Back from the customer: a specialist maker of fire equipment that sells to rural brigades through dealers. Their crews reach fires on steep slopes and behind tall buildings too late. They want an electric firefighting hexacopter that carries three powder bombs to the fire and drops them one at a time.

They plan 200 aircraft a year. Works cost may be €20,000 at most, because the dealers need their margin under a €38,000 list price.

What they ask for:

- It is sold in the 2600 mm class, measured between opposite rotor axes.
- Payload is 60 kg, 20 kg a bomb, and each bomb must stay held at 3 g.
- With batteries and empty bomb cases it weighs 75 kg at most.
- Full thrust is at least 1.5 times the loaded weight, and loaded hover lasts at least 15 minutes.
- It survives a loaded touchdown at 0.5 m/s.
- Packed up and standing on its own feet, it goes into a vehicle bay 2.0 m by 2.0 m and 1.2 m high.
- Two people in gloves make it ready, and change batteries, without tools.
- Protection is IP55. It works in smoke, ash and hose spray.
- One dead battery must not bring it down.
- The crew can cut the rotors at the aircraft and from a distance.
- A power failure must not drop a bomb, yet a bomb must come off by hand with the power out. A bomb that is let down to the ground must stay safe.

Two things are fixed. The dealers' chargers are for 18-cell packs, 75.6 V when full. The bombs must take the customer's approved bursting cartridge: 29 mm across and 300 mm long below a 76 mm flange with three M6 clearance holes on a 56 mm circle. Above the flange is a 26 mm impact fuze, armed by pulling a pin.

The designer's answer:

**Lift and the room for it**

An aircraft of 75 kg with empty cases, plus three fills of 18 kg, takes off at about 130 kg. I don't trust a first mass budget, so I size hover for 225 N a rotor: 6 × 225 / 9.81 = 138 kg.

With 2600 mm between opposite axes, neighbouring rotors stand 1300 mm apart. Bought folding blades reach 595 mm from pivots 46 mm off the shaft. That makes a 1282 mm disc and leaves 18 mm between discs. Neighbours turn opposite ways.

Such a rotor needs about 13.3 N m at 1900 rpm in hover, which is 2.65 kW. Six take 15.9 kW, or 239 A at 66.6 V, and about 270 A with motor and controller losses. Two 46 Ah packs then last 92 / 270 × 60 = 20 minutes. Rotors of 1000 mm would need 28 % more power for the same thrust. That leaves 16 minutes to empty, and under 13 with a fifth of the charge in hand, so the large disc stays.

The motor drives the hub directly, since a reducer would add wearing parts in ash. At 50 rpm/V it gives 0.19 N m per ampere: 14 N m rated, and 23 N m at 120 A, enough for 390 N of thrust. Hover uses 95 % of the rating, which is thin. Two 6003 bearings carry the shaft. A screwed cap leads the lift into the upper one.

**Arms, ring and legs**

Full thrust sets the arm. If the ring helped nothing, the moment at the root socket's mouth would be 390 N × 0.93 m = 363 N m. A 54 × 1.5 mm tube has a section modulus of 3160 mm³, so it sees 115 MPa there, and about 270 at the edge of an antenna's hole; 7075-T6 yields near 500. A 40 mm tube would see 216 and about 500, and would bend 44 mm at the rotor against 17. The leads with their 12 mm plugs also have to pass inside.

Carbon tube is the real rival. Over 5.9 m of arm it would save about 1.8 kg. The €20,000 decides for drawn aluminium, which is only sawn and drilled, and I pay for it in mass.

Each root sits in an extruded 6061 socket between two 7075 decks. Their middles are 65.8 mm apart, so each deck takes 5.5 kN through four M5 screws. Further out, a hexagon of 32 mm tubes ties the arms together, and the legs hang from it. One cast tee serves at twelve places, which pays for one wax tool instead of several. The legs are bent from 32 × 2 mm 6061 tube.

**A fold that thrust holds shut**

Arms that come off would mean parting 18 plugs at every packing, so they fold. Folded upward, the tips would stand near 1.38 m, above the 1.2 m bay. A pin above the tube would also let thrust open the joint: 390 N × 0.537 m over a 47 mm lever puts 4.5 kN on the latch.

I fold them downward about a pin 22 mm under the tube's axis. Thrust presses the butt faces together, and the latch holds only the arm's weight. A sprung lever snaps over a catch pin by itself as the arm comes up. A ball-lock pin over its nose is the second lock.

A released arm falls with about 21 J. Disc springs press friction plates in the hinge for 15 N m, which absorbs 15 × π/2 = 23.6 J over the quarter turn. Wear of 0.1 mm costs about 12 % of that and leaves just under 21 J, so the hinge nut must restore it before then. The torque with wet plates is to be tested.

The fold halves are investment cast in A356, with faces, bores and fork machined. At 1200 of each a year, milling them from solid would turn most of the block into chips.

**Bombs that need no power to stay**

Three bombs end to end would be 2.2 m long, beyond the 1288 mm skids. Side by side at 256 mm they take 728 mm between skids 1105 mm apart. If an outer bomb goes first, 200 N × 0.256 m of imbalance asks only about 13 N more of one rotor.

An electromagnet would drop its bomb when the current fails. I use a steel hook, shut by a crank and link that lie in line, so the load can't turn the servo. Opening against seat friction needs about 200 N × 0.3 × 28 / 15 × 14 mm = 1.6 N m at the servo, which is rated 1.8 and stalls at 5.5. A finger ring on the link lifts the crank off its dead centre with no power.

Each case is rotomoulded PA6, 4 mm thick, with two grooves that leave 1.5 mm where the cartridge splits it. Its neck takes the cartridge and a moulded ASA tail. A lanyard draws the arming pin after a fall of 300 mm. The bombs hang 221 mm above the ground, so one that is lowered straight down doesn't draw it.

**Supply, covers and building order**

Each pack has its own 35 mm² leads, 400 A fuse and 400 A contactor up to two copper busbars. Fuse and contactor therefore let one pack carry the 270 A hover. Each arm has a 150 A fuse and two 10 mm² leads, which run inside the tubes and through a port above the fold pin. The flight controller has two supplies that share no wire. A stop button, a key switch and a remote receiver each break the contactor coils directly.

The packs stand under a hinged lid with a draw latch. Two bars hold them, and swing aside after one turn of a wing nut. The large covers are vacuum formed in ASA, because 200 sets a year don't repay injection tools of that size. Hoods, lenses and tails are small enough to mould.

Ring, arm tubes and sockets go together dry, and the lower deck is screwed on. The bay is wired from above before the upper deck closes it. Then the legs are pinned into the ring. Decks and legs now set every place, and only then is adhesive injected at the ports. Rack, outer arms and covers follow. For service, a side cover comes off with four screws, and the wall behind it with two, to unplug an arm.

**Check against the note**

- Class: met, 2600 mm.
- Volume: the processes suit 200 a year.
- Payload: three stations of 20 kg. Common powder settles to about 1 kg/l, so 18 kg of it needs 18 l. Nose, barrel and neck of a case hold 2.36 + 14.16 + 1.78 l, less 0.20 for the cartridge, which makes 18.1 l. That isn't shown to be enough: a wall 0.3 mm thicker takes up the 0.1 l to spare, and so does slightly lighter powder. A trial fill must settle how much longer the barrel has to be. A case 140 mm shorter would hold 4.8 l less, and miss the fill by a quarter. Filled, a bomb weighs about 20.4 kg, which is the 200 N I count for it. The cartridge ends 350 mm short of the nose, so whether it splits and empties the case is to be tested.
- Bombs at 3 g: the hook's body sees about 65 MPa at 600 N, and its 420 steel yields near 345 even when soft. The lug's four rivet nuts in the plastic wall take 150 N each and are to be pull-tested.
- Mass: missed. My tally is about 87 kg against 75. Take-off is then about 141 kg, and hover takes about 97 % of the motors' rating. Stepped rotors will add to that, so the motors' heat in a full-length hover is to be tested. Carbon arms would win back only 1.8 kg. Can your crews work with 87 kg or slightly more?
- Thrust: 2340 N against 1383 N of weight, 1.7 times, even at 141 kg. Met by calculation, and to be confirmed on a thrust stand.
- Hover: about 20 minutes to empty, 16 with a fifth left. To be flown.
- Touchdown: I estimate that the legs yield near 0.95 m/s. To be drop-tested.
- Bay: the model fits, 1.81 m across and 1.00 m high. That leaves 0.19 m of width for the rotors' step, to be checked once the step is known.
- No tools: met for arms, blades, lid and packs, by pins, levers and wing nuts. Filling a bomb takes a hex key, which misses the need if crews fill at the fire. Can they bring the bombs filled? If not, the tail needs screws that turn by hand. Handling in gloves is to be tested.
- IP55: foam and rubber seal the wiring bay, the lid and, in flight, the folds. Gaps stay where the covers pass the arm tubes, and the motors are vented, so the units there must stand the spray themselves. The motors have no IP rating yet: sealed bearings and windings must be specified. With the arms folded, the inner ports stand open and drain. To be tested.
- One dead battery: charge and fuse allow a prompt landing, but the leads' heat isn't shown. Loaded hover lasts about 10 minutes from full, but only 2 with a fifth left. The 35 mm² leads then carry about 280 A at 141 kg, or 8 A/mm². How warm they get must be worked out and tested, and thicker ones fitted if that is too hot. Full thrust draws about 620 A and would blow the remaining fuse, so the flight controller must cap the total current below 400 A once a pack fails, and the pilot must land gently. That cap isn't in the model yet.
- Rotor stop: provided by remote, from a distance and at the aircraft, with its range to be tested. Button and key lie inside the ring of discs, so they are safe to reach only when the rotors stand still. A second stop transmitter therefore stays with the crew at the aircraft, who press it from outside the discs.
- Bombs without power: met for holding. The finger's pull, which also turns the servo's gears backward, is to be tested. Missed for a lowered bomb that is moved: it stays safe where it is set down, but its lanyard must be unclipped before it is dragged away. The rack needs a catch that holds the lanyard fast only while the rotors have power, and otherwise lets it slip out at a lighter pull than the arming pin needs. Its works and that pull are still to be worked out.
- Cartridge and chargers: met, with a 30 mm bore for the 29 mm cartridge, three M6 nuts on a 56 mm circle, and 18-cell packs. At 75.6 V the motors, rated 80 V, have 4.4 V to spare, so the rise when they brake into full packs must be worked out and limited.
- Cost: not costed, so the €20,000 is open until parts and labour are priced, which must come before release. Aluminium tube, the common tee and formed covers serve it.

The 18 mm between discs is the other thing to watch at the first run-up. Blades that touch would throw splinters, so every other rotor must sit higher, by a step to be worked out from how far blades and arms bend; the folded width grows with it. Those arms also fall with more energy, so their hinge nuts must be set tighter.

The model that follows has neither the stepped rotors nor the lanyard catch yet. Its release waits for both, for the trial fill, the current cap and the costing, and for your answers on the mass and the filling.

design.py (build123d, millimetres) builds the pieces and their assembly, and ends with product, the parts list, where each made piece names the folder of its shop programs. Its other words: bodies: what moves as one, the first standing still; joins: how the copies of a body hold; joints: a tree, each at 0 in the pose drawn; stops: copies that meet at the end of a range; loops: pins that close a linkage; springs: their two ends; cables: drawn only; order: each copy with the way it comes from, and how far; show: about six seconds of the product at work; carries: the load of its use; yearly: how many are made in a year; spec: the ratings, loads, sizes and flows of such a product; drives: what moves each axis; tools: tool points with their payload; balances: it walks, flies, swims or balances. Part 1 of 5:

FILE: design.py
"""Electric firefighting hexacopter: six folding arms on a tube ring, three extinguishing bombs."""

from functools import cache
from math import acos, asin, cos, degrees, hypot, radians, sin, sqrt, tan

from build123d import *

# The front is -y. Along an arm, _R is the distance from the centre and z counts from the tube's axis.

ADD, CUT, KEEP = Mode.ADD, Mode.SUBTRACT, Mode.INTERSECT
CLEAR = {3: 3.4, 4: 4.5, 5: 5.5, 6: 6.6, 8: 8.2}  # screw: its clearance hole
PITCH = {3: 0.5, 4: 0.7, 5: 0.8, 6: 1, 8: 1.25}
SIDES = (1, -1)
CORNER_R, THICK_CORNER_R = 1, 1.5  # inside corners of mouldings: half of a wall of 2, and of 3
QUADRANTS = ((1, 1), (-1, 1), (-1, -1), (1, -1))

# Arms
ARMS, ARM_Z, ROTOR_R = range(6), 743, 1300
CCW_ARMS, CW_ARMS = (1, 3, 5), (0, 2, 4)  # neighbours turn opposite ways, so every other rotor is mirrored
MAST_ARMS, PLAIN_ARMS, STUB_ARMS = (4, 5), (0, 1, 3), (2, 5)
TUBE_D, TUBE_WALL, TUBE_SEAT, SLEEVE_D = 54, 1.5, 54.2, 60  # drawn tube is 54.15 at most
ROOT_R, FOLD_R, TIP_R, MAST_R, STUB_R, LEAD_R = 300, 763, 1350, 576, 657, 1216
LEAD_HOLE, MAST_HOLE, STUB_HOLE, LOCATOR_HOLE, GLUE_PORT = 24, 10, 8.2, 4.2, 3

# Centre body
DECK_T, BELLY_T, BAY_H, DECK_APOTHEM, DECK_CORNER = 2, 1.5, 64, 338, 374  # thrust puts the upper deck in compression
FLOOR_Z, DECK_Z = ARM_Z - BAY_H / 2, ARM_Z + BAY_H / 2 + DECK_T  # upper faces of the two decks
SOCKET_L, SOCKET_W, SOCKET_BORE, SOCKET_TAP = 70, 66, 54.2, 12
SOCKET_HOLES = [(x, y) for x in (12, 58) for y in (-26, 26)]
ROOT_LOCATOR, GLUE_BORE, GLUE_SPAN = 25, 54.5, (6, 56)  # between its two lands the socket leaves the adhesive a gap of 0.2
SOCKET_PORTS = [(sum(GLUE_SPAN) / 2, -1), (GLUE_SPAN[0] + 4, 1), (GLUE_SPAN[1] - 4, 1)]  # place and side of the inlet and of two vents
POST_D, POST_TAP, POST_RINGS = 10, 13, (120, 228)
POSTS = [(r * cos(radians(30 + 60 * k)), r * sin(radians(30 + 60 * k))) for r in POST_RINGS for k in ARMS]
WALL_APOTHEM, WALL_H, WALL_END, WALL_SCREW = 316, BAY_H - 0.6, 69, 60  # end and screw count along the socket
WALL_SEAL, WALL_SEAL_BAR = (284, BAY_H + 2.6, 6), 5  # decks and sockets squeeze its bars by a quarter
HARNESS_D, HARNESS_AT, GLAND_D, GLAND_AT = 30, [(9, -206), (-52, -186), (0, 200), (-245, 66)], 16, (-62, -206)  # for board, flight controller, stop circuit and radio

# Ring and landing gear
GEAR_D, GEAR_WALL, GEAR_SEAT, PINNED_SEAT, LEG_WALL = 32, 1, 32.3, 32.2, 2
RING_APOTHEM, NODE_SEAT, NODE_SPAN, NODE_BRANCH, NODE_STOP = 430, 54.4, (-48, 10), 80, 48
RING_R = RING_APOTHEM / cos(radians(30))
TEE_D, TEE_RUN_D, TEE_RUN, TEE_BRANCH, TEE_STOP, TEE_PIN, CORE_D, PIN_D = 38, 39, 52, 64, 21, 44, 28, 5
SPRING_PIN_L = 40  # ISO 8752; only its chamfers stand out of the tee
LEG_X, LEG_Y, LEG_SPLAY, LEG_LEAN, LEG_BEND_R, KNEE_Z = RING_APOTHEM * cos(radians(30)), RING_APOTHEM / 2, 180, 29, 80, 598
ANKLE_Z = KNEE_Z - LEG_SPLAY * sqrt(2) / tan(radians(LEG_LEAN))
SKID_X, SKID_Z, SKID_L, FOOT_Y, FOAM_D = LEG_X + LEG_SPLAY, 27, 1288, LEG_Y + LEG_SPLAY, 54
CROSS_Z, RAIL_Z, RAIL_STOP, RAIL_SCREW, RAIL_TEE_RUN, RAIL_TEE_GAP, RAIL_BOSS = 646, 526, 24, 46, 62, 0.6, (20, 25)
RAIL_OUT = (KNEE_Z - RAIL_Z) * tan(radians(LEG_LEAN)) / sqrt(2)
RAIL_X, RAIL_Y = LEG_X + RAIL_OUT, LEG_Y + RAIL_OUT

# Fold: x counts from the butt faces
FOLD_IN, FOLD_OUT, FOLD_IN_STOP, FOLD_OUT_STOP, FOLD_ANGLE = 95, 67, 44, 22, 90
FOLD_LUGS = {-1: (48, 78), 1: (34, 67)}  # inner and outer half: where the clamp lug begins and ends
FOLD_LOCATORS, FOLD_SAW_END, BULK, RELIEF_D = {-1: -70, 1: 45}, {-1: -48, 1: 38}, 22, 50  # each half is solid for BULK
LUG_W, LUG_Z, LUG_SCREW_Z, LUG_EDGE, SLIT_W, FOLD_SAW_D = 20, -39, -34, 7, 2, 50
HINGE_Z, HINGE_D, KNUCKLE_R, KNUCKLE_ROOM, KNUCKLE_W, TONGUE_W, PAD_D, BUSH_D = -22, 8, 11, 11.5, 44, 16, 21, 10
# The hinge pin is a plunger. Its nut draws two packs of disc springs to 3100 N on the friction plates, for 15 N m: a dropped arm (21 J) stops short of its heel.
# The plates go into the fork loose; 0.1 of wear takes 12 %, and the nut makes it up
FRICTION_T, FORK_PLAY, FORK_ROOF, FORK_R, PLUNGER_D, FAR_EAR = 2, 0.8, -8.5, 3, 12, -19
FORK = (-TONGUE_W / 2 - FRICTION_T, TONGUE_W / 2 + 2 * FRICTION_T + FORK_PLAY)
SPRING_PACK, HINGE_WASHER, HINGE_NUT = (20, 8.2, 3, 3.2), (16, 8.4, 1.6), (13, 9.2)  # outside, bore, thickness and fitted height of a pack
WINDOW_D, WINDOW_Z, PORT, PORT_Z, PORT_LIP, DRAIN_X, DRAIN_D = 46, (-6.5, 14), (32, 14), 3.5, 4, -27, 2.5  # the port passes a 12 mm plug beside two leads
REBATE, FOLD_SEAL_T, LEAD_PITCH, POWER_D, SIGNAL_D = (40, 22, 3.5), 5, 8, 6.5, 4  # the butt faces squeeze the seal by 30 %
CATCH_AT, CATCH_D, CATCH_W, LEVER_AT, LEVER_T, LEVER_SLOT, POST_W, SLOT_FLOOR = (-13, 25), 6, 32, (11, 39), 6, 6.4, 16, 30.5
CATCH_THROW, CATCH_JOURNALS, CATCH_HEAD, CATCH_NUT = 0.5, (7.5, 4), (10.5, 4), (7, 5)  # the eccentric sets the lock by 0.5 either way; its parts scatter by 0.35
HOOK_SLOT, HOOK_FLOOR, HOOK_RIB = 7.6, 16.5, 12  # the hook's slot is shut off from the leads' way
LEVER_LIFT, LEVER_DROP, HOOK_LAP, WEDGE = 18, 6, 8, 4  # degrees: up to its stop, down to its rest, the beak past the pin, the seat's slope
LOCK_AT, LOCK_W = (-33, 33), 32  # the safety pin lies over the lever's nose
LOCK_GRIP = 35  # from a ball-lock pin's head to its balls, which spring out clear of the far ear or cheek
SPRING_X, SPRING_D, SPRING_SEAT, SPRING_WIRE, SPRING_FREE, SPRING_Z = 29, 10, 10.6, 1.2, 24, (SLOT_FLOOR, 48.5)  # 27 N, or 5 N at the handle's tip
PIN_PLAY, CATCH_PLAY, LEVER_BORE, CAST_STOCK = 0.05, 0.04, PIN_D + 0.03, 0.45

# Motor mount and lamp: x counts from the rotor's axis
MOUNT_D, MOUNT_SPAN, BAND_D, BAND_SPAN, PLATFORM, PLATFORM_Z = 62, (-64, 55), 66, (-33, 25), (62, 100), (30, 38)
MOUNT_LUG_Z, MOUNT_SCREW_Z, MOUNT_SCREWS, MOUNT_SAW_D, MOUNT_SAW_END, GUARD_W, GUARD_Z = -41, -36, (-47, -4), 63, 18, 44, (-45, -41)
LOCATORS, BAND_FLAT, GUARD_RIB = (-15, 7), 33.5, (4, 3)
MOTOR_HOLES = [(20 * i, 40 * j) for i, j in QUADRANTS]
LENS_D, LENS_H, LENS_WALL, LENS_FLANGE, LAMP_BOARD_D, PCB_T = 52, 22, 2, 3, 53.4, 1.6
LENS_RING, LENS_STEP = (52, 1.5), (51.9, 2.1)  # bore and cord of the O-ring, which is squeezed by 23 %; diameter and length of its step

# Motor
BELL_D, BELL_Z, BELL_ROOF, BELL_BOSS, VENTS, VENT_R, VENT_W, VENT_ANGLE = 134, (53, 88), 83, 90, 20, 61.5, 4, 8
BASE_D, BASE_TOP, TOWER_D, TOWER_TOP, LIP_D, BASE_WINDOW = 120, 51, 46, 78, 31, (29, 55)
SHAFT_D, SHAFT_HEAD, BEARING_D, BEARING_W, BEARING_Z, INNER_RING_D = 17, (24, 3), 35, 10, (44, 66), 22  # bearing 6003
STATOR_D, STATOR_Z, SLOTS, POLES, MAGNET_D, MAGNET_Z, CAP_T = 116, (57, 77), 36, 42, 129, (56, 78), 4.5
WAVE_GAP = 1.5  # a wave spring in it preloads both bearings with 150 N and takes up their widths; the upper one bears the lift
SPIGOT_TOP = BEARING_Z[0] - WAVE_GAP

# Propeller
HUB_D, HUB_W, HUB_BAR_TOP, HUB_PLATE_T, HUB_SCREW_R, PIVOT_R = 50, 32, 99, 4, 18, 46
ROOT_D, ROOT_T, WASHER_T, WASHER_D, BLADE_BUSH_D, DISC_GAP = 32, 10, 1, 28, 12, 1  # a disc spring in that gap presses with 570 N, for 1.9 N m of friction
BLADE_Z, HUB_TOP = HUB_BAR_TOP + DISC_GAP + WASHER_T + ROOT_T / 2, HUB_BAR_TOP + DISC_GAP + 2 * WASHER_T + ROOT_T
HUB_HOLES = [(HUB_SCREW_R * i / sqrt(2), HUB_SCREW_R * j / sqrt(2)) for i, j in QUADRANTS]
BLADE_TOE, BLADE_SWING = {1: 1.6, -1: 4.4}, {1: 203, -1: 211}  # how far each folded blade points in toward the arm, and turns until it meets the hub
BLADE_ROWS = [(4, 15, -15, 9.4, 0), (22, 16, -16, 9.2, 2), (46, 20, -26, 8.2, 12), (75, 23, -37, 7.2, 19), (115, 24, -41, 6.4, 20), (170, 24, -38, 6, 19.5),
              (240, 24, -34, 5.6, 18.5), (320, 23, -30, 5.2, 17), (410, 20, -25, 4.6, 16), (500, 17, -19, 4, 14.5), (595, 14, -14, 3, 13)]

# Speed controller: x counts from the middle of its case
ESC_R, ESC_L, ESC_W, ESC_Z, ESC_WALL, ESC_ROOF, ESC_FLOOR_T = 1138.5, 123, 58, (30, 63), 3, 54, 3
ESC_EARS, EAR_D, EAR_H = [(-3.5 + 28 * i, 32 * j) for i, j in QUADRANTS], 12, 10
GROOVES, GROOVE_W, GROOVE_PITCH, GROOVE_DEPTH, ESC_LAND, ESC_BEVEL, ESC_NOTCH = 17, 4, 6.5, 6, 10, 5, (44, 16)  # a plain land takes the place of that groove
CRADLE_Z, HOOD_L, HOOD_Z, HOOD_WALL, HOOD_STEP_R, HOOD_RIB, HOOD_RIB_X = (8, 26), 31, (12, 62), 2, 3.2, (1.2, 44, 4), 7
HOOD_DRAFT, HOOD_WINDOW, SHUT_OFF = 1, (26, 49), 5  # width and height of the window's top; its edges lean by the angle at which the mould shuts

# Antennas
MAST_D, MAST_H, MAST_BAND, ANTENNA_D, ANTENNA_H, STUB_D, STUB_H = 26, 133, 32, 74, 22, 22, 21
ANTENNA_PLUG, MAST_INLET_D, MAST_INLET = ANTENNA_D / 2 + 9, 8, (MAST_H - 45, 0.5)  # the lead enters the mast at this height and slope

# Canopy
SKIN, SKIRT_Z, NOSE_Y, CROWN_Z, CROWN_R, SHOULDER_R = 2, 743, 397, 1003, 850, 70
LID_HALF, EDGE_R, LIP_DEPTH, DRAFT, LID_Z, SEAM_Y, LID_ANGLE = 180, 14, 69, 3, 912, 335, 186
BULKHEAD_X, SHEET_T, ARCH_FLANGE, NOTCH_R = 186, 1.5, 50, 30
BULKHEAD_RIM = (379.5, 985, 836, 54)  # half length, top, radius of the crown, radius of the shoulders
SIDE_LEDGE, SIDE_LEDGE_HOLES, SIDE_LEDGE_Z, BULKHEAD_WINDOW = (604, 10, 15), (-285, -110, 110, 285), 899, (592, 801, 888)  # the angle and its rivets; length, foot and top of the windows
ARCH_POSTS, ARCH_POST_D, ARCH_POST_TAP, ARCH_HOLE = [(-344, 798), (-316, 850), (0, SIDE_LEDGE_Z), (316, 850), (344, 798)], 8, 11, 5.5  # the holes leave the arch room to grow
SIDE_SEAL, SIDE_SQUEEZE = (606, 10, 6.4), 2  # the edge of the lid's lip comes down on it
COVER_BRACKET, COVER_SCREWS, COVER_SCREW_R, ACCESS_D = (130, 30), (-50, 50), 328, 9  # length and lap
TRIM_GAP = 0.1  # at the trimmed rim of a formed cover
ARCH_X, COVER_X = BULKHEAD_X + SHEET_T + TRIM_GAP, 235  # their rims; each is formed a little deeper and trimmed
# Place along x, half length, top, radius of the crown, radius of the shoulders
ARCH_ROWS = [(180, 381, 991, 810, 47), (COVER_X, 366, 942, 1000, 100)]
COVER_ROWS = [(228, 375, 944, 1030, 100), (338, 197, 882, 520, 66), (440, 32, 818, 120, 20)]
SCOOP_W, SCOOP_SLOPE, SCOOP_DEPTH, HINGE_X = 44, 48, 12, 110
SILL_Y, SILL_W, SILL_DROP, SILL_RIVETS, SEAL = 318, 30, 24, (-7, 7), (332, 10, 6.4)  # the foam is squeezed by a third
LEDGE_DEPTH, LEDGE_SPAN, LEDGE_NOTCH, LEDGE_RIVETS = 6.25, (-9, 20), (70, 6), [(x, SILL_Y - 7) for x in (-140, 0, 140)]  # under the crown and across the seam
PLATE, PLATE_AT, PLATE_DEPTH, PACKER_T = (100, 14), 12.5, 2.25, 4
BRACKET_W, BRACKET_Y, BRACKET_H, BRACKET_RIVETS, FOOT_W, FOOT_X = 160, 290, 40, [(60, 300), (-60, 300)], 300, 208

# Rack and bombs
BOMB_D, BOMB_Z, BOMB_WALL, STATIONS, NOSE_CENTRE, BARREL_END = 216, 329, 4, (-256, 0, 256), -220, 198
NECK_D, NECK_SPAN, TAIL_END, FIN_R, FIN_SPAN, FIN_T, FILLER_D = 94, (285, 325), 400, 101, (268, 412), 3, 30
SCORE, SCORE_SPAN = (3, 2.5), (-210, 190)  # width and depth of the groove along each side
NUT_FLANGE, NUT_D, NECK_NUTS = 1.5, 9, [(28 * cos(radians(a)), 28 * sin(radians(a))) for a in (90, 210, 330)]  # closed rivet nuts M6
BURSTER_D, BURSTER_FLANGE, FUZE_D, GASKET_D, GASKET_T, TAIL_PLAY = 29, (76, 2), 26, 41, 2, 1  # the gasket is squeezed to the nuts' flanges
PULL_PIN_Z, PULL_PIN_D, FAIRLEAD_D, LANYARD_WAY = 47, 2.5, 10, Vector(1, -1).normalized()  # from the burster's flange; the lanyard leaves the tail between two fins
TAIL_FACE, TAIL_WASHER = NECK_SPAN[1] + NUT_FLANGE + BURSTER_FLANGE[1], (18, 6.4, 1.6)
TAIL_START, TAIL_WEB, TAIL_BACK = NECK_SPAN[0] + 4, TAIL_FACE + 1, TAIL_FACE + 2.5
RACK_Y, LATTICE_T, BAR_W, BARS_Z, LATTICE_END, CRADLE_GAP, COLLAR_D, COLLAR_W = 118, 4, 10, (434, 491, 557), 358, 2.5, 46, 24
UPRIGHT_X, SWAY_PAD_T, SWAY_SQUEEZE = 36, 8, 1.2
BRACE_Z, BRACE_FLANGE, BRACE_BAR, BRACE_BAYS, BRACE_RIVETS = 567, 18, 12, 4, [side * x for side in SIDES for x in (70, 186, LATTICE_END)]
EYE_D, EYE_RIM, LUG_T, LUG_SPAN, LUG_FOOT, LUG_SCREWS = 20, 8, 6, 40, (20, 116, 5), (-48, -20, 20, 48)  # the bomb's lug

# Release
EYE_Z = BOMB_Z + BOMB_D / 2 + NUT_FLANGE + EYE_D / 2 + EYE_RIM
HOOK_T, HOOK_SEAT, HOOK_FINGER, HOOK_ARM, HOOK_ARM_LEAN, CRANK, LINK, LINK_SLOPE, LINK_T, SERVO_TURN = 6, 28, 9, 18, 25, 14, 52, 8, 3, 90
PULL_RING, PULL_RING_AT = (28, 20), 34  # outside and bore of the hand release, and its height over the crank pin
HOOK_Z = EYE_Z + sqrt((EYE_D / 2) ** 2 - (HOOK_T / 2) ** 2) + HOOK_SEAT
ARM_PIN = Vector(0, HOOK_ARM * sin(radians(HOOK_ARM_LEAN)), HOOK_ARM * cos(radians(HOOK_ARM_LEAN)))  # from the hook's pivot
LINK_WAY = Vector(0, cos(radians(LINK_SLOPE)), sin(radians(LINK_SLOPE)))
CRANK_PIN, SERVO_AT = ARM_PIN - LINK_WAY * LINK, ARM_PIN - LINK_WAY * (LINK + CRANK)
CHEEK_T, CHEEK_SPAN, CHEEK_FLANGE, CHEEK_SCREW_X, CHEEK_SCREW_Z = 2, (-15, 29), 36, 28, (491, 510)
CLINCH = {3: (4.2, 6.3, 1.5), 4: (5.4, 7.9, 2), 5: (6.4, 8.7, 2), 6: (8.7, 11, 4)}  # self-clinching nuts: hole, outside, height
GUIDE_W, GUIDE_MOUTH, GUIDE_SLOT = 110, 58, LUG_T + 1.5  # the V takes a lug that is 26 off, and none seats beside it
GUIDE_Z = [EYE_Z - HOOK_Z + z for z in (-15, 12, EYE_D / 2 + EYE_RIM + 1.5)]  # mouth, throat and top of the slot
SERVO_CASE, SERVO_OFFSET, SERVO_HOLES, SENSOR_AT = (40, 20), 10, (48, 10), (22, -1)  # standard servo; the open hook covers the sensor
NUT_PLATE, NUT_PLATE_T = (7, 18), 4
SAFETY_AT, SAFETY_HOLE = (17, -25), 5.2  # 30 from the hook's pivot, where a stalled servo gives the pin 700 N
SAFETY_CLEAR, SAFETY_PULL = 31, 45  # a pin is clear of its hook or lever, and right out
CHEEK_X, RACK_BOX, RACK_BOX_AT = LOCK_W / 2, (56, 36, 30), (-128, BARS_Z[1])

# Supply and electronics
PACK, PACK_PLAY, PAD_T = (160, 300, 160), 0.8, 5  # the packs have hard cases
TRAY_RIM, TRAY_FLARE, TRAY_FLARE_ANGLE = 20, 14, 25  # the flare takes a pack that is 6 off
PACK_BAR, PACK_POST_D, PACK_POST_TAP, PACK_POST_LEAD, PACK_SQUEEZE = (80, 14, 6), 14, 15, 2, 1  # the bars press the packs so far into their pads
PACK_X, PACK_Z = (PACK_POST_D + PACK[0]) / 2 + PACK_PLAY, DECK_Z + SHEET_T + PAD_T
BUS_D, BUS_TONGUE, RETURN_D, RETURN_EAR, BUS_T, INSULATOR_H = 100, (44, 78), (180, 132), 24, 2, (30, 16)  # plus is a disc; minus is a ring round it, lower down
PLUS_Z, MINUS_Z = (FLOOR_Z + height + BUS_T for height in INSULATOR_H)  # their upper faces
PLUS_R, MINUS_R, POLE_Y, BRANCH_ANGLES = 41, sum(RETURN_D) / 4, 7, (257, 283, 270)  # the arms' terminals, and those of the three converters' minus leads
PLUS_FEED, MINUS_FEED, CLAMP_REACH = (12, 68, 80), (31, 98, 66), 48  # x, y and heading of the right pack's lugs
LUGS = {"main": (6, 17, 3, 12.5, 34), "arm": (5, 11, 2, 8.5, 24), "branch": (5, 9, 1, 5, 17)}  # screw, width and thickness of the palm, barrel, reach
PLUG, PLUG_AT, PLUG_SCREW, PLUG_POLE, PLUG_FLANGE, PLUG_SEAL = (60, 28), [(76, 240), (-76, 240)], 40, 13, (-8.5, -5.5), (6, 5)  # the upper deck squeezes the seal by 30 %
CONTACTOR_AT, FUSE_AT, CONVERTER_AT, RACK_CONVERTER_AT, ARM_PLUG_R, UNIT_SCREW = [(36, 194), (-36, 194)], (0, 293), (0, -164), (0, -284), 204, 25
LANES, SADDLES, SADDLE_GAP = (10.5, 14.2, 17.9), [(0, y) for y in (252, 100, 5, -58)], 3.4  # the thin leads lie side by side on the lower deck
FC_AT, RADIO_AT, RECEIVER_AT = (-112, -232), (-258, -8), (-140, 200)
BOARD, BOARD_AT, BOARD_HOLES, STANDOFF_H = (84, 60), (76, -226), (75, 51), 8
BOARD_PLUGS = {"supply": (27, 0), "controller": (-14, -22), "rack": (-10, 20)}
BOX_AT, BOX, BOX_WALL, BOX_FLANGE, BOX_RIM_T, BOX_SEAL = (57, -222), (140, 84, 64), 2, 9, 3, (3, 2)  # the board's cover; its foam is squeezed from 3 to 2
STOP_D, STOP_Z, KEY_X = 16, 835, 50


# ---------------------------------------------------------------- features


def rod(d, start, end, mode=ADD):
    """A round boss or hole between two points."""
    way = Vector(end) - Vector(start)
    add(Solid.make_cylinder(d / 2, way.length, Plane(start, z_dir=way)), mode=mode)


def block(x, y, z, mode=ADD):
    """A pad or pocket between two values on each axis."""
    x, y, z = sorted(x), sorted(y), sorted(z)
    add(Solid.make_box(x[1] - x[0], y[1] - y[0], z[1] - z[0], Plane((x[0], y[0], z[0]))), mode=mode)


def both(width):
    return -width / 2, width / 2


def polar(r, angle):
    return r * cos(radians(angle)), r * sin(radians(angle))


def bar(start, end, width, mode=ADD):
    """A round-ended strip of a sketch."""
    a, b = Vector(start), Vector(end)
    with Locations((a + b) / 2):
        SlotCenterToCenter((b - a).length, width, rotation=Vector(1, 0).get_signed_angle(b - a, Vector(0, 0, 1)), mode=mode)


def holes(places, d):
    """Round holes of a sketch."""
    with Locations(*places):
        Circle(d / 2, mode=CUT)


def circles_at(piece, z, r):
    """The round edges of about that radius at that height."""
    return piece.edges().filter_by(GeomType.CIRCLE).filter_by(lambda e: abs(e.arc_center.Z - z) < 0.01 and abs(e.radius - r) < 0.5)


def turned(profile):
    """A piece of revolution about Z, from its (radius, z) corners."""
    with BuildPart() as piece:
        with BuildSketch(Plane.XZ):
            Polygon(*profile, align=None)
        revolve(axis=Axis.Z)
    return piece.part


def ring_profile(d, bore, length, lead=0.3):
    return [(bore / 2, 0), (d / 2 - lead, 0), (d / 2, lead), (d / 2, length - lead), (d / 2 - lead, length), (bore / 2, length)]


def folded(points, thickness, plane):
    """The section of a bent sheet, from the corners of its middle line; the inner radius is one thickness."""
    with BuildSketch(plane) as section:
        with BuildLine():
            FilletPolyline(*points, radius=1.5 * thickness)
        trace(line_width=thickness)
    return section.sketch


def tube(d, wall, length, cross_holes=()):
    """A length of tube along X; cross_holes are (x, direction, diameter), each through one wall."""
    with BuildPart() as piece:
        with BuildSketch(Plane.YZ):
            Circle(d / 2)
            Circle(d / 2 - wall, mode=CUT)
        extrude(amount=length)
        for x, way, size in cross_holes:
            rod(size, (x, 0, 0), Vector(x, 0, 0) + Vector(way) * d, CUT)
    return piece.part


def sheet(outline, thickness):
    """A piece cut from sheet."""
    with BuildPart() as piece:
        extrude(outline, thickness)
    return piece.part


# ---------------------------------------------------------------- ring and landing gear


NODE_PORTS = [(sum(NODE_SPAN) / 2, 0, SLEEVE_D), *[(*polar((NODE_STOP + NODE_BRANCH) / 2, 120 * side), TEE_D) for side in SIDES]]  # where the adhesive is injected


def make_corner_node(cast=False):
    """Bored sleeve for an arm tube, with sockets for two ring tubes."""
    ways = [Vector(polar(1, 120 * side)) for side in SIDES]
    with BuildPart() as node:
        rod(SLEEVE_D, (NODE_SPAN[0], 0, 0), (NODE_SPAN[1], 0, 0))
        for way in ways:
            rod(TEE_D, way * 14, way * NODE_BRANCH)
        for way in () if cast else ways:
            rod(CORE_D, way * 14, way * NODE_BRANCH, CUT)
            rod(GEAR_SEAT, way * NODE_STOP, way * NODE_BRANCH, CUT)
        rod(NODE_SEAT - 2 * CAST_STOCK * cast, (NODE_SPAN[0], 0, 0), (NODE_SPAN[1], 0, 0), CUT)
        for x, y, d in () if cast else NODE_PORTS:
            rod(GLUE_PORT, (x, y, 0), (x, y, -d), CUT)
    return node.part


def make_tee(cast=False):
    """Run along X, branch along Z, which a spring pin crosses. Both seats are bored."""
    with BuildPart() as tee:
        rod(TEE_RUN_D, (-TEE_RUN / 2, 0, 0), (TEE_RUN / 2, 0, 0))
        rod(TEE_D, (0, 0, 0), (0, 0, TEE_BRANCH))
        rod(GEAR_SEAT - 2 * CAST_STOCK * cast, (-TEE_RUN / 2, 0, 0), (TEE_RUN / 2, 0, 0), CUT)
        rod(CORE_D, (0, 0, 0), (0, 0, TEE_BRANCH), CUT)
        rod(PINNED_SEAT - 2 * CAST_STOCK * cast, (0, 0, TEE_STOP), (0, 0, TEE_BRANCH), CUT)
        if not cast:
            rod(PIN_D, (0, -TEE_D, TEE_PIN), (0, TEE_D, TEE_PIN), CUT)
            rod(GLUE_PORT, (0, 0, 0), (0, TEE_D, 0), CUT)
    return tee.part


def leg_way(i, j):
    """Down the slanted part of the leg in that quadrant."""
    out = sin(radians(LEG_LEAN)) / sqrt(2)
    return Vector(i * out, j * out, -cos(radians(LEG_LEAN)))


def rail_tee_plane(i, j):
    """Where the rail meets the leg: X along the rail, the leg in XY."""
    rail = Vector(0, -j, 0)
    return Plane((i * RAIL_X, j * RAIL_Y, RAIL_Z), rail, rail.cross(leg_way(i, j)))


RAIL_TEE_ANGLE = degrees(acos(-leg_way(1, 1).Y))


def rail_tee(side, cast):
    """Half of the split tee, which can't be slid over the leg's bends."""
    leg = Vector(polar(RAIL_TEE_RUN / 2, RAIL_TEE_ANGLE))
    height = RAIL_BOSS[side < 0]
    with BuildPart() as half:
        rod(TEE_RUN_D, -leg, leg)
        rod(TEE_D, (0, 0, 0), (TEE_BRANCH, 0, 0))
        for x in (0, RAIL_SCREW):
            rod(12, (x, 0, 0), (x, 0, side * height))
        rod(GEAR_D, -leg, leg, CUT)
        rod(CORE_D, (0, 0, 0), (TEE_BRANCH, 0, 0), CUT)
        rod(GEAR_D, (RAIL_STOP - 1, 0, 0), (TEE_BRANCH, 0, 0), CUT)
        block(both(200), both(200), (side * RAIL_TEE_GAP / 2, side * height), KEEP)
        for x in () if cast else (0, RAIL_SCREW):
            rod(CLEAR[5] if side > 0 else 5, (x, 0, 0), (x, 0, side * height), CUT)
    return half.part


def make_rail_tee_cap(cast=False):
    return rail_tee(1, cast)


def make_rail_tee(cast=False):
    return rail_tee(-1, cast)


def leg_holes(i):
    """Centre, direction and size of the cross holes of the rear leg on side i, from the foot of its top."""
    shift = Vector(i * LEG_X, LEG_Y, 0)
    return [(Vector(0, 0, ARM_Z - TEE_PIN), Vector(i * LEG_X, LEG_Y, 0).normalized(), PIN_D),
            (rail_tee_plane(i, 1).origin - shift, rail_tee_plane(i, 1).z_dir, CLEAR[5]),
            (Vector(i * LEG_SPLAY, LEG_SPLAY, SKID_Z + TEE_PIN), Vector(1, 0, 0), PIN_D)]


def leg(i):
    with BuildPart() as piece:
        with BuildLine() as path:
            FilletPolyline((0, 0, ARM_Z - TEE_STOP), (0, 0, KNEE_Z), (i * LEG_SPLAY, LEG_SPLAY, ANKLE_Z), (i * LEG_SPLAY, LEG_SPLAY, SKID_Z + TEE_STOP), radius=LEG_BEND_R)
        with BuildSketch(Plane.XY.offset(ARM_Z - TEE_STOP)):
            Circle(GEAR_D / 2)
            Circle(GEAR_D / 2 - LEG_WALL, mode=CUT)
        sweep(path=path.wire())
        for at, way, d in leg_holes(i):
            rod(d, at - way * GEAR_D, at + way * GEAR_D, CUT)
    return piece.part


def make_right_leg():
    """Rear right and front left."""
    return leg(1)


def make_left_leg():
    """Rear left and front right."""
    return leg(-1)


def through(x, way, d):
    """A cross hole through both walls of a tube."""
    return [(x, Vector(way) * side, d) for side in SIDES]


# Diameter, wall, length and cross holes of each straight tube
CROSS_L, RAIL_L, FOAM_L = 2 * (LEG_X - TEE_STOP), 2 * (RAIL_Y - RAIL_STOP), SKID_L / 2 - FOOT_Y - TEE_RUN / 2
INNER_L, OUTER_R = FOLD_R - FOLD_IN_STOP - ROOT_R, FOLD_R + FOLD_OUT_STOP
INNER_HOLES = [(ROOT_LOCATOR, (0, 1, 0), 5.2), *through(FOLD_R + FOLD_LOCATORS[-1] - ROOT_R, (0, 1, 0), LOCATOR_HOLE)]
FOR_MAST, FOR_STUB = (MAST_R - ROOT_R, (0, 0, 1), MAST_HOLE), (STUB_R - ROOT_R, (0, 0, -1), STUB_HOLE)  # only in the tubes that carry that antenna
OUTER_LOCATORS = [FOLD_R + FOLD_LOCATORS[1], *[ROTOR_R + x for x in LOCATORS]]
TUBES = {
    "ring": (GEAR_D, GEAR_WALL, RING_R - 2 * NODE_STOP, []),
    "skid": (GEAR_D, GEAR_WALL, SKID_L, []),
    "foam": (FOAM_D, (FOAM_D - GEAR_D) / 2, FOAM_L, []),
    "cross": (GEAR_D, GEAR_WALL, CROSS_L, [h for s in SIDES for h in through(CROSS_L / 2 + s * (LEG_X - TEE_PIN), (0, 1, 0), PIN_D)]),
    "rail": (GEAR_D, GEAR_WALL, RAIL_L, [h for s in SIDES for h in through(RAIL_L / 2 + s * (RAIL_Y - RAIL_SCREW), (0, 0, 1), CLEAR[5])]),
    "inner": (TUBE_D, TUBE_WALL, INNER_L, INNER_HOLES),
    "mast": (TUBE_D, TUBE_WALL, INNER_L, INNER_HOLES + [FOR_MAST]),
    "radio": (TUBE_D, TUBE_WALL, INNER_L, INNER_HOLES + [FOR_STUB]),
    "mast radio": (TUBE_D, TUBE_WALL, INNER_L, INNER_HOLES + [FOR_MAST, FOR_STUB]),
    "outer": (TUBE_D, TUBE_WALL, TIP_R - OUTER_R, [(LEAD_R - OUTER_R, (0, 0, 1), LEAD_HOLE)] + [h for r in OUTER_LOCATORS for h in through(r - OUTER_R, (0, 1, 0), LOCATOR_HOLE)]),
}


def make_ring_tube():
    return tube(*TUBES["ring"])


def make_skid():
    return tube(*TUBES["skid"])


def make_skid_sleeve():
    return tube(*TUBES["foam"])


def make_cross_rail():
    return tube(*TUBES["cross"])


def make_side_rail():
    return tube(*TUBES["rail"])


def make_inner_tube():
    return tube(*TUBES["inner"])


def make_mast_tube():
    """Inner tube of a front arm, with the antenna cable's hole."""
    return tube(*TUBES["mast"])


def make_radio_tube():
    """Inner tube of the rear arm that carries a stub antenna."""
    return tube(*TUBES["radio"])


def make_mast_radio_tube():
    """Inner tube of the front arm that carries both."""
    return tube(*TUBES["mast radio"])


def make_outer_tube():
    return tube(*TUBES["outer"])


# ---------------------------------------------------------------- fold


def saw_z(saw_d):
    """Centre of a slitting saw that breaks 2 into the tube's seat."""
    return -(TUBE_D / 2 - 2) - saw_d / 2


def slit(saw_d, start, end):
    with BuildSketch(Plane.XZ) as cut:
        bar((start, saw_z(saw_d)), (end, saw_z(saw_d)), saw_d)
    extrude(cut.sketch, SLIT_W / 2, both=True, mode=CUT)


def clamp_hole(x, z):
    """Clear on the +Y side of a slit lug, M4 on the other."""
    rod(CLEAR[4], (x, 0, z), (x, LUG_W / 2, z), CUT)
    rod(4, (x, 0, z), (x, -LUG_W / 2, z), CUT)


def fold_screws(side):
    near, far = FOLD_LUGS[side]
    return side * (near + LUG_EDGE), side * (far - LUG_EDGE)


def fold_core(side, stop, stock):
    """The tube's seat, the relief between its shoulder and the knuckle, and the leads' window, which narrows to a port at the butt face."""
    with BuildPart() as core:
        rod(RELIEF_D, (side * BULK, 0, 0), (side * 150, 0, 0))
        if side < 0:
            block((-BULK, -stop), both(HOOK_RIB), (WINDOW_Z[1], RELIEF_D), CUT)
        rod(TUBE_SEAT - 2 * stock, (side * stop, 0, 0), (side * 150, 0, 0))
        with BuildSketch(Plane.YZ.offset(side * (PORT_LIP + REBATE[2] * (side > 0)))) as window:
            Circle(WINDOW_D / 2)
            with Locations((0, sum(WINDOW_Z) / 2)):
                Rectangle(WINDOW_D + 2, WINDOW_Z[1] - WINDOW_Z[0], mode=KEEP)
            fillet(window.vertices(), 4)
        extrude(amount=side * stop)
        with BuildSketch(Plane.YZ), Locations((0, PORT_Z)):
            RectangleRounded(*PORT, 5)
        extrude(amount=150, both=True)
    return core.part


def fold_half(side, length, stop, knuckle, stock):
    """What both halves share: sleeve, knuckle between its two faces, clamp lug and two locators, which clock the bonded tube. A casting has stock on its butt face and in its seat."""
    locator = FOLD_LOCATORS[side]
    with BuildPart() as half:
        rod(SLEEVE_D, (-side * stock, 0, 0), (side * length, 0, 0))
        block((-side * stock, side * 20), both(KNUCKLE_W), (HINGE_Z - KNUCKLE_ROOM, HINGE_Z + KNUCKLE_R))
        rod(2 * KNUCKLE_R, (0, -KNUCKLE_W / 2, HINGE_Z), (0, KNUCKLE_W / 2, HINGE_Z))
        block((-side * 2, side * 1.5), both(KNUCKLE_W), (HINGE_Z - KNUCKLE_ROOM - 1, HINGE_Z - KNUCKLE_R + 0.3), CUT)
        block([side * x for x in FOLD_LUGS[side]], both(LUG_W), (LUG_Z, -TUBE_D / 2))
        rod(10, (locator, -BAND_FLAT, 0), (locator, BAND_FLAT, 0))
        for face, beyond in zip(knuckle, both(2 * SLEEVE_D)):
            block(both(2 * KNUCKLE_ROOM), (face, beyond), (LUG_Z, HINGE_Z + KNUCKLE_ROOM), CUT)
        add(fold_core(side, stop, stock), mode=CUT)
        if not stock:
            rod(4, (locator, -SLEEVE_D, 0), (locator, SLEEVE_D, 0), CUT)
            slit(FOLD_SAW_D, side * length, FOLD_SAW_END[side])
            for at in fold_screws(side):
                clamp_hole(at, LUG_SCREW_Z)
    return half.part


def hook_room():
    """The blind slot that the lever's hook drops into."""
    with BuildPart() as room:
        block((2 - FOLD_IN_STOP, SLEEVE_D), both(HOOK_SLOT), (HOOK_FLOOR, 2 * SLEEVE_D))
    return room.part


CATCH, LOCK = Vector(CATCH_AT) - Vector(LEVER_AT), Vector(LOCK_AT) - Vector(LEVER_AT)  # from the lever's pivot
CATCH_ANGLE = 180 + degrees(asin(-CATCH.Y / CATCH.length))
THROW_WAY = Vector(polar(1, CATCH_ANGLE - 90))  # in the middle of its range the eccentric stands across the lever's pull
CATCH_AXIS = tuple(Vector(CATCH_AT) - THROW_WAY * CATCH_THROW)[:2]


@cache
def fork_section():
    with BuildSketch(Plane.YZ) as section:
        with Locations((sum(FORK) / 2, FORK_ROOF)):
            RectangleRounded(FORK[1] - FORK[0], -LUG_Z, FORK_R, align=(Align.CENTER, Align.MAX))
    return section.sketch


def make_fold_inner(stock=0):
    """Forked half, with the boss for the catch pin and the ears for the safety pin. What rain gets into its port while the arm is folded leaves by the drain."""
    (x, z), (lock_x, lock_z) = CATCH_AXIS, LOCK_AT
    with BuildPart() as half:
        add(fold_half(-1, FOLD_IN, FOLD_IN_STOP, (FAR_EAR, KNUCKLE_W / 2), stock))
        rod(2 * CATCH_D, (x, -CATCH_W / 2, z), (x, CATCH_W / 2, z))
        for side in SIDES:
            rod(2 * CATCH_D + 1, (x, side * CATCH_W / 2, z), (x, side * SLEEVE_D, z), CUT)
        with BuildSketch(Plane.XZ):
            bar((lock_x, RELIEF_D / 2), LOCK_AT, 11)
        extrude(amount=LOCK_W / 2, both=True)
        add([fold_core(-1, FOLD_IN_STOP, stock), hook_room()], mode=CUT)
        if not stock:
            extrude(fork_section(), KNUCKLE_ROOM, both=True, mode=CUT)
            for side, hinge, journal in zip(SIDES, (PLUNGER_D, HINGE_D), CATCH_JOURNALS):
                rod(hinge, (0, 0, HINGE_Z), (0, side * KNUCKLE_W, HINGE_Z), CUT)
                rod(journal, (x, 0, z), (x, side * CATCH_W, z), CUT)
            rod(SAFETY_HOLE, (lock_x, -LOCK_W, lock_z), (lock_x, LOCK_W, lock_z), CUT)
            rod(DRAIN_D, (DRAIN_X, 0, 0), (DRAIN_X, 0, -SLEEVE_D), CUT)
    return half.part


def lever_room():
    """The slot in the post, and the spring's pocket at its end."""
    with BuildPart() as room:
        block((-SLEEVE_D, SPRING_X), both(LEVER_SLOT), (SLOT_FLOOR, 2 * SLEEVE_D))
        rod(SPRING_SEAT, (SPRING_X, 0, SLOT_FLOOR), (SPRING_X, 0, 2 * SLEEVE_D))
    return room.part


@cache
def rebate_outline():
    with BuildSketch() as outline:
        RectangleRounded(*REBATE[:2], 3.5)
    return outline.sketch


def make_fold_outer(stock=0):
    """Tongued half, with the lever's post and a rebate for the seal. The heel under the tongue stops the fold."""
    (x, z), end, foot = LEVER_AT, SPRING_X + POST_W / 2, TUBE_SEAT / 2 + 0.5
    with BuildPart() as half:
        add(fold_half(1, FOLD_OUT, FOLD_OUT_STOP, both(TONGUE_W - 1), stock))
        rod(PAD_D, (0, -TONGUE_W / 2 - stock, HINGE_Z), (0, TONGUE_W / 2 + stock, HINGE_Z))
        with BuildSketch(Plane.XZ):
            Polygon((-stock, foot), (end, foot), (end, SLOT_FLOOR + 5), (x + 6, z + 6), (-stock, z + 6), align=None)
        extrude(amount=POST_W / 2, both=True)
        add(lever_room(), mode=CUT)
        if not stock:
            rod(BUSH_D, (0, -KNUCKLE_W, HINGE_Z), (0, KNUCKLE_W, HINGE_Z), CUT)
            rod(PIN_D, (x, -POST_W, z), (x, POST_W, z), CUT)
            extrude(Plane.YZ * Pos(0, PORT_Z) * rebate_outline(), REBATE[2], mode=CUT)
    return half.part


def make_fold_seal():
    """Two of these close round the leads. They shut the outer tube, folded or not, and the inner port in flight"""
    with BuildSketch() as outline:
        add(rebate_outline())
        Rectangle(REBATE[0], REBATE[1], align=(Align.CENTER, Align.MAX), mode=CUT)
        holes([(side * LEAD_PITCH, 0) for side in SIDES], POWER_D - 0.3)
        holes([(0, 0)], SIGNAL_D - 0.2)
    return sheet(outline.sketch, FOLD_SEAL_T)


def on_seat(turn):
    """A point of the hook's seat, so many degrees from the pin toward the beak."""
    return polar((CATCH.length + CATCH_D / 2 + 0.01) * (1 + radians(turn) * tan(radians(WEDGE))), CATCH_ANGLE + turn)


def on_floor(x, turn):
    """The corner of the lever that meets the slot's floor after that turn."""
    return x, (SLOT_FLOOR - LEVER_AT[1] - x * sin(radians(turn))) / cos(radians(turn))


def make_fold_lever():
    """About its pivot. The flat underside of the nose rides up on the pin as the arm is raised. The seat is a self-locking spiral, which draws the butt faces together and takes up wear."""
    beak, throat, nose = on_seat(HOOK_LAP), -LEVER_DROP - 7, LOCK.Y - PIN_D / 2 - 0.5
    spring, tail = SPRING_X - LEVER_AT[0], SPRING_Z[1] - LEVER_AT[1]
    with BuildSketch() as outline:
        with BuildLine():
            Polyline(beak, (beak[0] - 1.5, beak[1] - 0.3), (LOCK.X - 7, nose - 6), (LOCK.X - 7, nose), (LOCK.X + 6, nose), (-33, -2), (-33, 6), (-70, 23), (-91, 22), (-91, 25),
                     (-79, 26), (-78, 30), (-70, 30), (-10, 8), (2, 8), (9, tail + 5), (spring + 5, tail + 4), (spring + 5, tail),
                     (spring + 2, tail), (spring + 2, tail - 3), (spring - 2, tail - 3), (spring - 2, tail), (spring - 7, tail),
                     on_floor(9, -LEVER_LIFT), on_floor(-12, LEVER_DROP), polar(CATCH.length - 4, CATCH_ANGLE + throat), on_seat(throat))
            ThreePointArc(on_seat(throat), on_seat(0), beak)
        make_face()
        for corner, radius in ((on_seat(throat), 2), ((-33, -2), 2), ((-33, 6), 2), ((-79, 26), 1), ((spring + 2, tail), 0.5), ((spring - 2, tail), 0.5)):
            fillet(outline.vertices().sort_by_distance(corner)[0], radius)
        holes([(0, 0)], LEVER_BORE)
    return sheet(outline.sketch, LEVER_T)


def brake_plate(bore):
    """Its square end lies on the fork's floor, which keeps it from turning"""
    with BuildSketch() as outline:
        Circle(PAD_D / 2)
        Rectangle(KNUCKLE_ROOM - 0.1, PAD_D, align=(Align.MAX, Align.CENTER))
        holes([(0, 0)], bore)
    return sheet(outline.sketch, FRICTION_T)


def make_friction_plate():
    return brake_plate(BUSH_D + 0.3)


def make_pressure_plate():
    """Spreads the push of the hinge pin's head over the near friction plate."""
    return brake_plate(CLEAR[8])


# ---------------------------------------------------------------- arm tip


def lens_mouth():
    """Leads the lens's O-ring into the mount"""
    return Solid.make_cone(TUBE_SEAT / 2 + 0.6, TUBE_SEAT / 2 - 0.9, 3, Plane((MOUNT_SPAN[1], 0, 0), z_dir=(-1, 0, 0)))


def make_motor_mount(stock=0):
    """Slit sleeve, bedded on the tube with sealant, with the motor's platform above and a ribbed guard pad below. The spigot centres the motor and carries the wave spring under its lower bearing."""
    inner, outer = MOUNT_SPAN
    with BuildPart() as mount:
        rod(MOUNT_D, (inner, 0, 0), (outer, 0, 0))
        with BuildSketch(Plane.YZ.offset(BAND_SPAN[0])):
            Circle(BAND_D / 2)
            RectangleRounded(2 * BAND_FLAT, 22, 3)
        extrude(amount=BAND_SPAN[1] - BAND_SPAN[0])
        with BuildSketch(Plane.XY.offset(PLATFORM_Z[0])):
            RectangleRounded(*PLATFORM, 10)
        extrude(amount=PLATFORM_Z[1] - PLATFORM_Z[0] + stock)
        rod(BEARING_D - 0.05 + 2 * stock, (0, 0, PLATFORM_Z[1]), (0, 0, SPIGOT_TOP + stock))
        block((inner + 9, outer), both(LUG_W), (MOUNT_LUG_Z, -TUBE_D / 2))
        block(BAND_SPAN, both(GUARD_W), GUARD_Z)
        for end, way in zip(BAND_SPAN, SIDES):
            block((end, end + way * GUARD_RIB[0]), both(GUARD_W), (GUARD_Z[0] - GUARD_RIB[1], GUARD_Z[0]))
        rod(TUBE_SEAT - 2 * stock, (inner, 0, 0), (outer, 0, 0), CUT)
        add(lens_mouth(), mode=CUT)
        rod(LIP_D - 1, (0, 0, PLATFORM_Z[1]), (0, 0, SPIGOT_TOP + stock), CUT)
        if not stock:
            for x, y in MOTOR_HOLES:
                rod(CLEAR[6], (x, y, PLATFORM_Z[0]), (x, y, PLATFORM_Z[1]), CUT)
            for x in LOCATORS:
                rod(4, (x, -BAND_D, 0), (x, BAND_D, 0), CUT)
            slit(MOUNT_SAW_D, inner, MOUNT_SAW_END)
            for x in MOUNT_SCREWS:
                clamp_hole(x, MOUNT_SCREW_Z)
            rod(4, (outer, 0, MOUNT_SCREW_Z), (outer - 10, 0, MOUNT_SCREW_Z), CUT)
    return mount.part


LENS_SPIGOT = ROTOR_R + MOUNT_SPAN[1] - TIP_R - PCB_T

def make_lamp_lens():
    """Its spigot carries the O-ring and holds the lamp board against the tube's end; the tab takes the screw."""
    r, lean, step, shoulder = LENS_D / 2, LENS_H * tan(radians(DRAFT)), LENS_STEP[0] / 2, LENS_STEP[1] - LENS_SPIGOT
    with BuildPart() as lens:
        with BuildSketch():
            Circle(MOUNT_D / 2)
            with Locations((0, MOUNT_SCREW_Z + 4)):
                RectangleRounded(22, 20, 5)
            holes([(0, MOUNT_SCREW_Z)], CLEAR[4])
        extrude(amount=LENS_FLANGE)
        with BuildSketch(Plane.XZ) as outside:
            Polygon((0, -LENS_SPIGOT), (step, -LENS_SPIGOT), (step, shoulder), (TUBE_D / 2 - 0.1, shoulder), (TUBE_D / 2 - 0.1, 0),
                    (r, 0), (r - lean, LENS_H), (15, LENS_H), (14, LENS_H - 1), (0, LENS_H - 1), align=None)
            fillet(outside.vertices().group_by(Axis.Y)[-1].sort_by(Axis.X)[-1], 6)
        revolve(axis=Axis.Z)
        fillet(circles_at(lens, LENS_FLANGE, r), CORNER_R)
        fillet(circles_at(lens, 0, TUBE_D / 2), CORNER_R / 2)
        with BuildSketch(Plane.XZ) as inside:
            Polygon((0, -LENS_SPIGOT), (r - LENS_WALL + 0.2, -LENS_SPIGOT), (r - LENS_WALL - lean, LENS_H - LENS_WALL - 0.5), (0, LENS_H - LENS_WALL - 0.5), align=None)
            fillet(inside.vertices().group_by(Axis.Y)[-1].sort_by(Axis.X)[-1], 4)
        revolve(axis=Axis.Z, mode=CUT)
    return lens.part


@cache
def esc_outline():
    with BuildSketch() as outline:
        RectangleRounded(ESC_L, ESC_W, 5)
        with Locations(*[(x, 0) for x, y in ESC_EARS[:2]]):
            RectangleRounded(EAR_D + 6, 2 * ESC_EARS[0][1] + EAR_D - 1, 4)
        fillet([v for v in outline.vertices() if abs(abs(v.Y) - ESC_W / 2) < 0.01 and abs(v.X) < ESC_L / 2 - 6], 3.1)
    return outline.sketch


def groove_places():
    return [(k - (GROOVES - 1) / 2) * GROOVE_PITCH for k in range(GROOVES) if k != ESC_LAND]


def make_controller_case():
    """Finned case, open below; the potted power stage is bonded to its roof."""
    low, top = ESC_Z
    with BuildPart() as case:
        with BuildSketch(Plane.XY.offset(low)):
            add(esc_outline())
            holes(ESC_EARS, 4)
        extrude(amount=top - low)
        for side in SIDES:
            block(both(ESC_L), (side * ESC_W / 2, side * ESC_W), (low + EAR_H, top), CUT)
        with BuildSketch(Plane.XY.offset(low)):
            RectangleRounded(ESC_L - 2 * ESC_WALL, ESC_W - 2 * ESC_WALL, 4.5)
        extrude(amount=ESC_ROOF - low, mode=CUT)
        block((0, ESC_L), both(ESC_NOTCH[0]), (low, low + ESC_NOTCH[1]), CUT)
        with BuildSketch(Plane.XY.offset(top)):
            with Locations(*[(x, 0) for x in groove_places()]):
                Rectangle(GROOVE_W, ESC_W + 2)
        extrude(amount=-GROOVE_DEPTH, mode=CUT)
        with BuildSketch(Plane.XZ), Locations((-ESC_L / 2, top)):
            RegularPolygon(ESC_BEVEL, 4)
        extrude(amount=ESC_W, both=True, mode=CUT)
    return case.part


def make_controller_floor():
    with BuildSketch() as outline:
        add(esc_outline())
        holes(ESC_EARS, CLEAR[4])
    return sheet(outline.sketch, ESC_FLOOR_T)


@cache
def cradle_trough():
    with BuildPart() as trough:
        with BuildSketch(Plane.YZ):
            bar((0, 0), (0, TUBE_D), TUBE_D)
        extrude(amount=ESC_L, both=True)
    return trough.part


def make_controller_cradle():
    """Two straps under the tube, joined at the sides; four screws draw it toward the case."""
    low, top = CRADLE_Z
    far, near = ESC_EARS[0][0], ESC_EARS[1][0]
    with BuildPart() as cradle:
        with BuildSketch(Plane.YZ.offset(near - 10)):
            bar((0, 0), (0, top), SLEEVE_D)
        extrude(amount=far - near + 20)
        block(both(ESC_L), both(ESC_L), (top, SLEEVE_D), CUT)
        with BuildSketch(Plane.XY.offset(low)):
            with Locations(*ESC_EARS):
                RectangleRounded(EAR_D + 6, EAR_D - 1, 4)
        extrude(amount=top - low)
        add(cradle_trough(), mode=CUT)
        with BuildSketch(Plane.XZ):
            with Locations(((near + far) / 2, -SLEEVE_D / 2 - 4)):
                Circle(22)
        extrude(amount=SLEEVE_D, both=True, mode=CUT)
        for x, y in ESC_EARS:
            rod(CLEAR[4], (x, y, low), (x, y, top), CUT)
            rod(8, (x, y, -SLEEVE_D), (x, y, low), CUT)
    return cradle.part


def hood_body(inset):
    """The hood's outside, or with inset the room in it."""
    low, top = HOOD_Z
    with BuildPart() as body:
        with BuildSketch(Plane.XY.offset(low)):
            RectangleRounded(2 * (HOOD_L - inset), ESC_W - 2 - 2 * inset, 6 - inset)
        extrude(amount=top - low - inset, taper=HOOD_DRAFT)
        with BuildSketch(Plane.XZ):
            Polygon((10 - inset, top - inset), (13 - inset, top - 5 - inset), (HOOD_L, top - 5 - inset), (HOOD_L, top), align=None)
        extrude(amount=ESC_W, both=True, mode=CUT)
        split(bisect_by=Plane.YZ)
        step = body.edges().filter_by(Axis.Y).filter_by_position(Axis.X, 1, HOOD_L / 2)
        fillet(step, HOOD_STEP_R - inset)
        eaves = body.edges().filter_by(Axis.Y).sort_by(Axis.Z)[2:].sort_by(Axis.X)[-1]  # the fillet runs on along both sides
        fillet(eaves, CORNER_R + HOOD_WALL - inset)
    return body.part


def hood_window():
    """Lets the tube and the motor's leads through the end wall."""
    half, top = HOOD_WINDOW[0] / 2, HOOD_WINDOW[1]
    foot = half + top * tan(radians(SHUT_OFF))
    with BuildSketch(Plane.YZ) as window:
        Circle(TUBE_D / 2 + 0.05)
        Polygon((foot, 0), (half, top), (-half, top), (-foot, 0), align=None)
        fillet(window.vertices().group_by(Axis.Y)[-1], CORNER_R)
    return window.sketch


def make_lead_hood():
    """Covers the leads between tube, controller and motor, and lifts off with the controller."""
    with BuildPart() as hood:
        add(hood_body(0))
        add(hood_body(HOOD_WALL), mode=CUT)
        with BuildSketch(Plane.XY.offset(HOOD_Z[1])), Locations((HOOD_RIB_X, 0)):
            Rectangle(*HOOD_RIB[:2])
        extrude(amount=HOOD_RIB[2], taper=2)
        fillet(hood.edges(Select.LAST).group_by(Axis.Z)[0], CORNER_R / 2)
        extrude(hood_window(), HOOD_L, mode=CUT)
    return hood.part


def mast_cores():
    """The tapered bores of band and mast."""
    band = Pos(-MAST_BAND / 2, 0, 0) * Rot(0, 90, 0) * Solid.make_cone(TUBE_SEAT / 2 + 0.05, TUBE_SEAT / 2 + 0.35, MAST_BAND)
    return band, Solid.make_cone(MAST_D / 2 - 3.3, MAST_D / 2 - 2, MAST_H)


def make_antenna_mast(moulded=False):
    """Hollow mast on a band round the arm. The lead is bedded in sealant at its inlet."""
    inlet, slope = MAST_INLET
    with BuildPart() as mast:
        rod(TUBE_D + 4, (-MAST_BAND / 2, 0, 0), (MAST_BAND / 2, 0, 0))
        add(turned([(0, 0), (MAST_D / 2, 0), (MAST_D / 2, MAST_H - 3), (MAST_D / 2 + 7, MAST_H - 2), (MAST_D / 2 + 7, MAST_H), (0, MAST_H)]))
        fillet(mast.edges().filter_by(GeomType.BSPLINE) + circles_at(mast, MAST_H - 3, MAST_D / 2), THICK_CORNER_R)
        add(list(mast_cores()), mode=CUT)
        if not moulded:
            rod(MAST_INLET_D, (0, 0, inlet), (-MAST_D, 0, inlet + MAST_D * slope), CUT)
    return mast.part


# ---------------------------------------------------------------- motor and propeller

BELL_OUTSIDE = [(BELL_D / 2 - 0.5, BELL_Z[0]), (BELL_D / 2, BELL_Z[0] + 0.5), (BELL_D / 2, BELL_Z[1] - 3), (BELL_D / 2 - 3, BELL_Z[1]), (HUB_D / 2, BELL_Z[1]), (HUB_D / 2, BELL_BOSS)]
BELL_INSIDE = [(MAGNET_D / 2 + 0.55, BELL_Z[0]), (MAGNET_D / 2 + 0.05, BELL_Z[0] + 0.5), (MAGNET_D / 2 + 0.05, MAGNET_Z[1]), (MAGNET_D / 2 - 0.5, MAGNET_Z[1]), (MAGNET_D / 2 - 0.5, BELL_ROOF),
               (SHAFT_D / 2 - 0.025, BELL_ROOF), (SHAFT_D / 2 - 0.025, BELL_BOSS)]


def make_motor_bell():
    with BuildPart() as bell:
        add(turned(BELL_OUTSIDE + BELL_INSIDE[::-1]))
        with BuildSketch(Plane.XY.offset(BELL_ROOF)):
            with PolarLocations(VENT_R, VENTS):
                SlotCenterToCenter(VENT_R * radians(VENT_ANGLE), VENT_W, rotation=90)
            with Locations(*HUB_HOLES):
                Circle(5 / 2)
        extrude(amount=BELL_BOSS - BELL_ROOF, mode=CUT)
    return bell.part


BASE_FLANGE = [(BASE_D / 2 - 4, PLATFORM_Z[1]), (BASE_D / 2, PLATFORM_Z[1] + 4), (BASE_D / 2, BASE_TOP)]
BASE_TOWER = [(TOWER_D / 2 + 3, BASE_TOP), (TOWER_D / 2 + 3, STATOR_Z[0]), (TOWER_D / 2 - 0.025, STATOR_Z[0]), (TOWER_D / 2 - 0.025, TOWER_TOP - 0.8), (TOWER_D / 2 - 0.8, TOWER_TOP)]
BASE_BORE = [(BEARING_D / 2 + 0.5, PLATFORM_Z[1]), (BEARING_D / 2, PLATFORM_Z[1] + 0.5), (BEARING_D / 2, BEARING_Z[1] + BEARING_W), (LIP_D / 2, BEARING_Z[1] + BEARING_W), (LIP_D / 2, TOWER_TOP)]


@cache
def base_windows():
    """Air inlets between the four spokes; the phase leads come in through the one that is open to the rim."""
    with BuildSketch() as windows:
        Circle(BASE_WINDOW[1])
        Circle(BASE_WINDOW[0], mode=CUT)
        for x, y in MOTOR_HOLES:
            bar((0, 0), (2 * x, 2 * y), 14, CUT)
        fillet(windows.vertices().filter_by(lambda v: abs(v.Y) > 1), 4.5)
        with Locations((-BASE_D / 2, 0)):
            Rectangle(24, 26)
    return windows.sketch


def make_motor_base():
    with BuildPart() as base:
        add(turned(BASE_FLANGE + BASE_TOWER + BASE_BORE[::-1]))
        with BuildSketch(Plane.XY.offset(PLATFORM_Z[1])):
            add(base_windows())
            with Locations(*MOTOR_HOLES):
                Circle(6 / 2)
        extrude(amount=BASE_TOP - PLATFORM_Z[1], mode=CUT)
    return base.part


@cache
def hub_outline():
    with BuildSketch() as outline:
        Circle(HUB_D / 2)
        SlotCenterToCenter(2 * PIVOT_R, HUB_W, rotation=90)
        fillet(outline.vertices().filter_by(lambda v: 1 < abs(v.Y) < HUB_D / 2), 8)
    return outline.sketch


def make_hub():
    with BuildPart() as hub:
        with BuildSketch(Plane.XY.offset(BELL_BOSS)):
            add(hub_outline())
            holes([(0, side * PIVOT_R) for side in SIDES], 8)
        extrude(amount=HUB_BAR_TOP - BELL_BOSS)
        rod(HUB_D, (0, 0, HUB_BAR_TOP), (0, 0, HUB_TOP))
        with BuildSketch(Plane.XY.offset(BELL_BOSS)):
            Circle(SHAFT_HEAD[0] / 2 + 0.025)  # pilot on the shaft's head
            with Locations(*HUB_HOLES):
                Circle(CLEAR[5] / 2)
        extrude(amount=HUB_TOP - BELL_BOSS, mode=CUT)
    return hub.part


def make_hub_plate():
    with BuildSketch() as outline:
        add(hub_outline())
        holes([(0, side * PIVOT_R) for side in SIDES], CLEAR[8])
        holes(HUB_HOLES, CLEAR[5])
    return sheet(outline.sketch, HUB_PLATE_T)
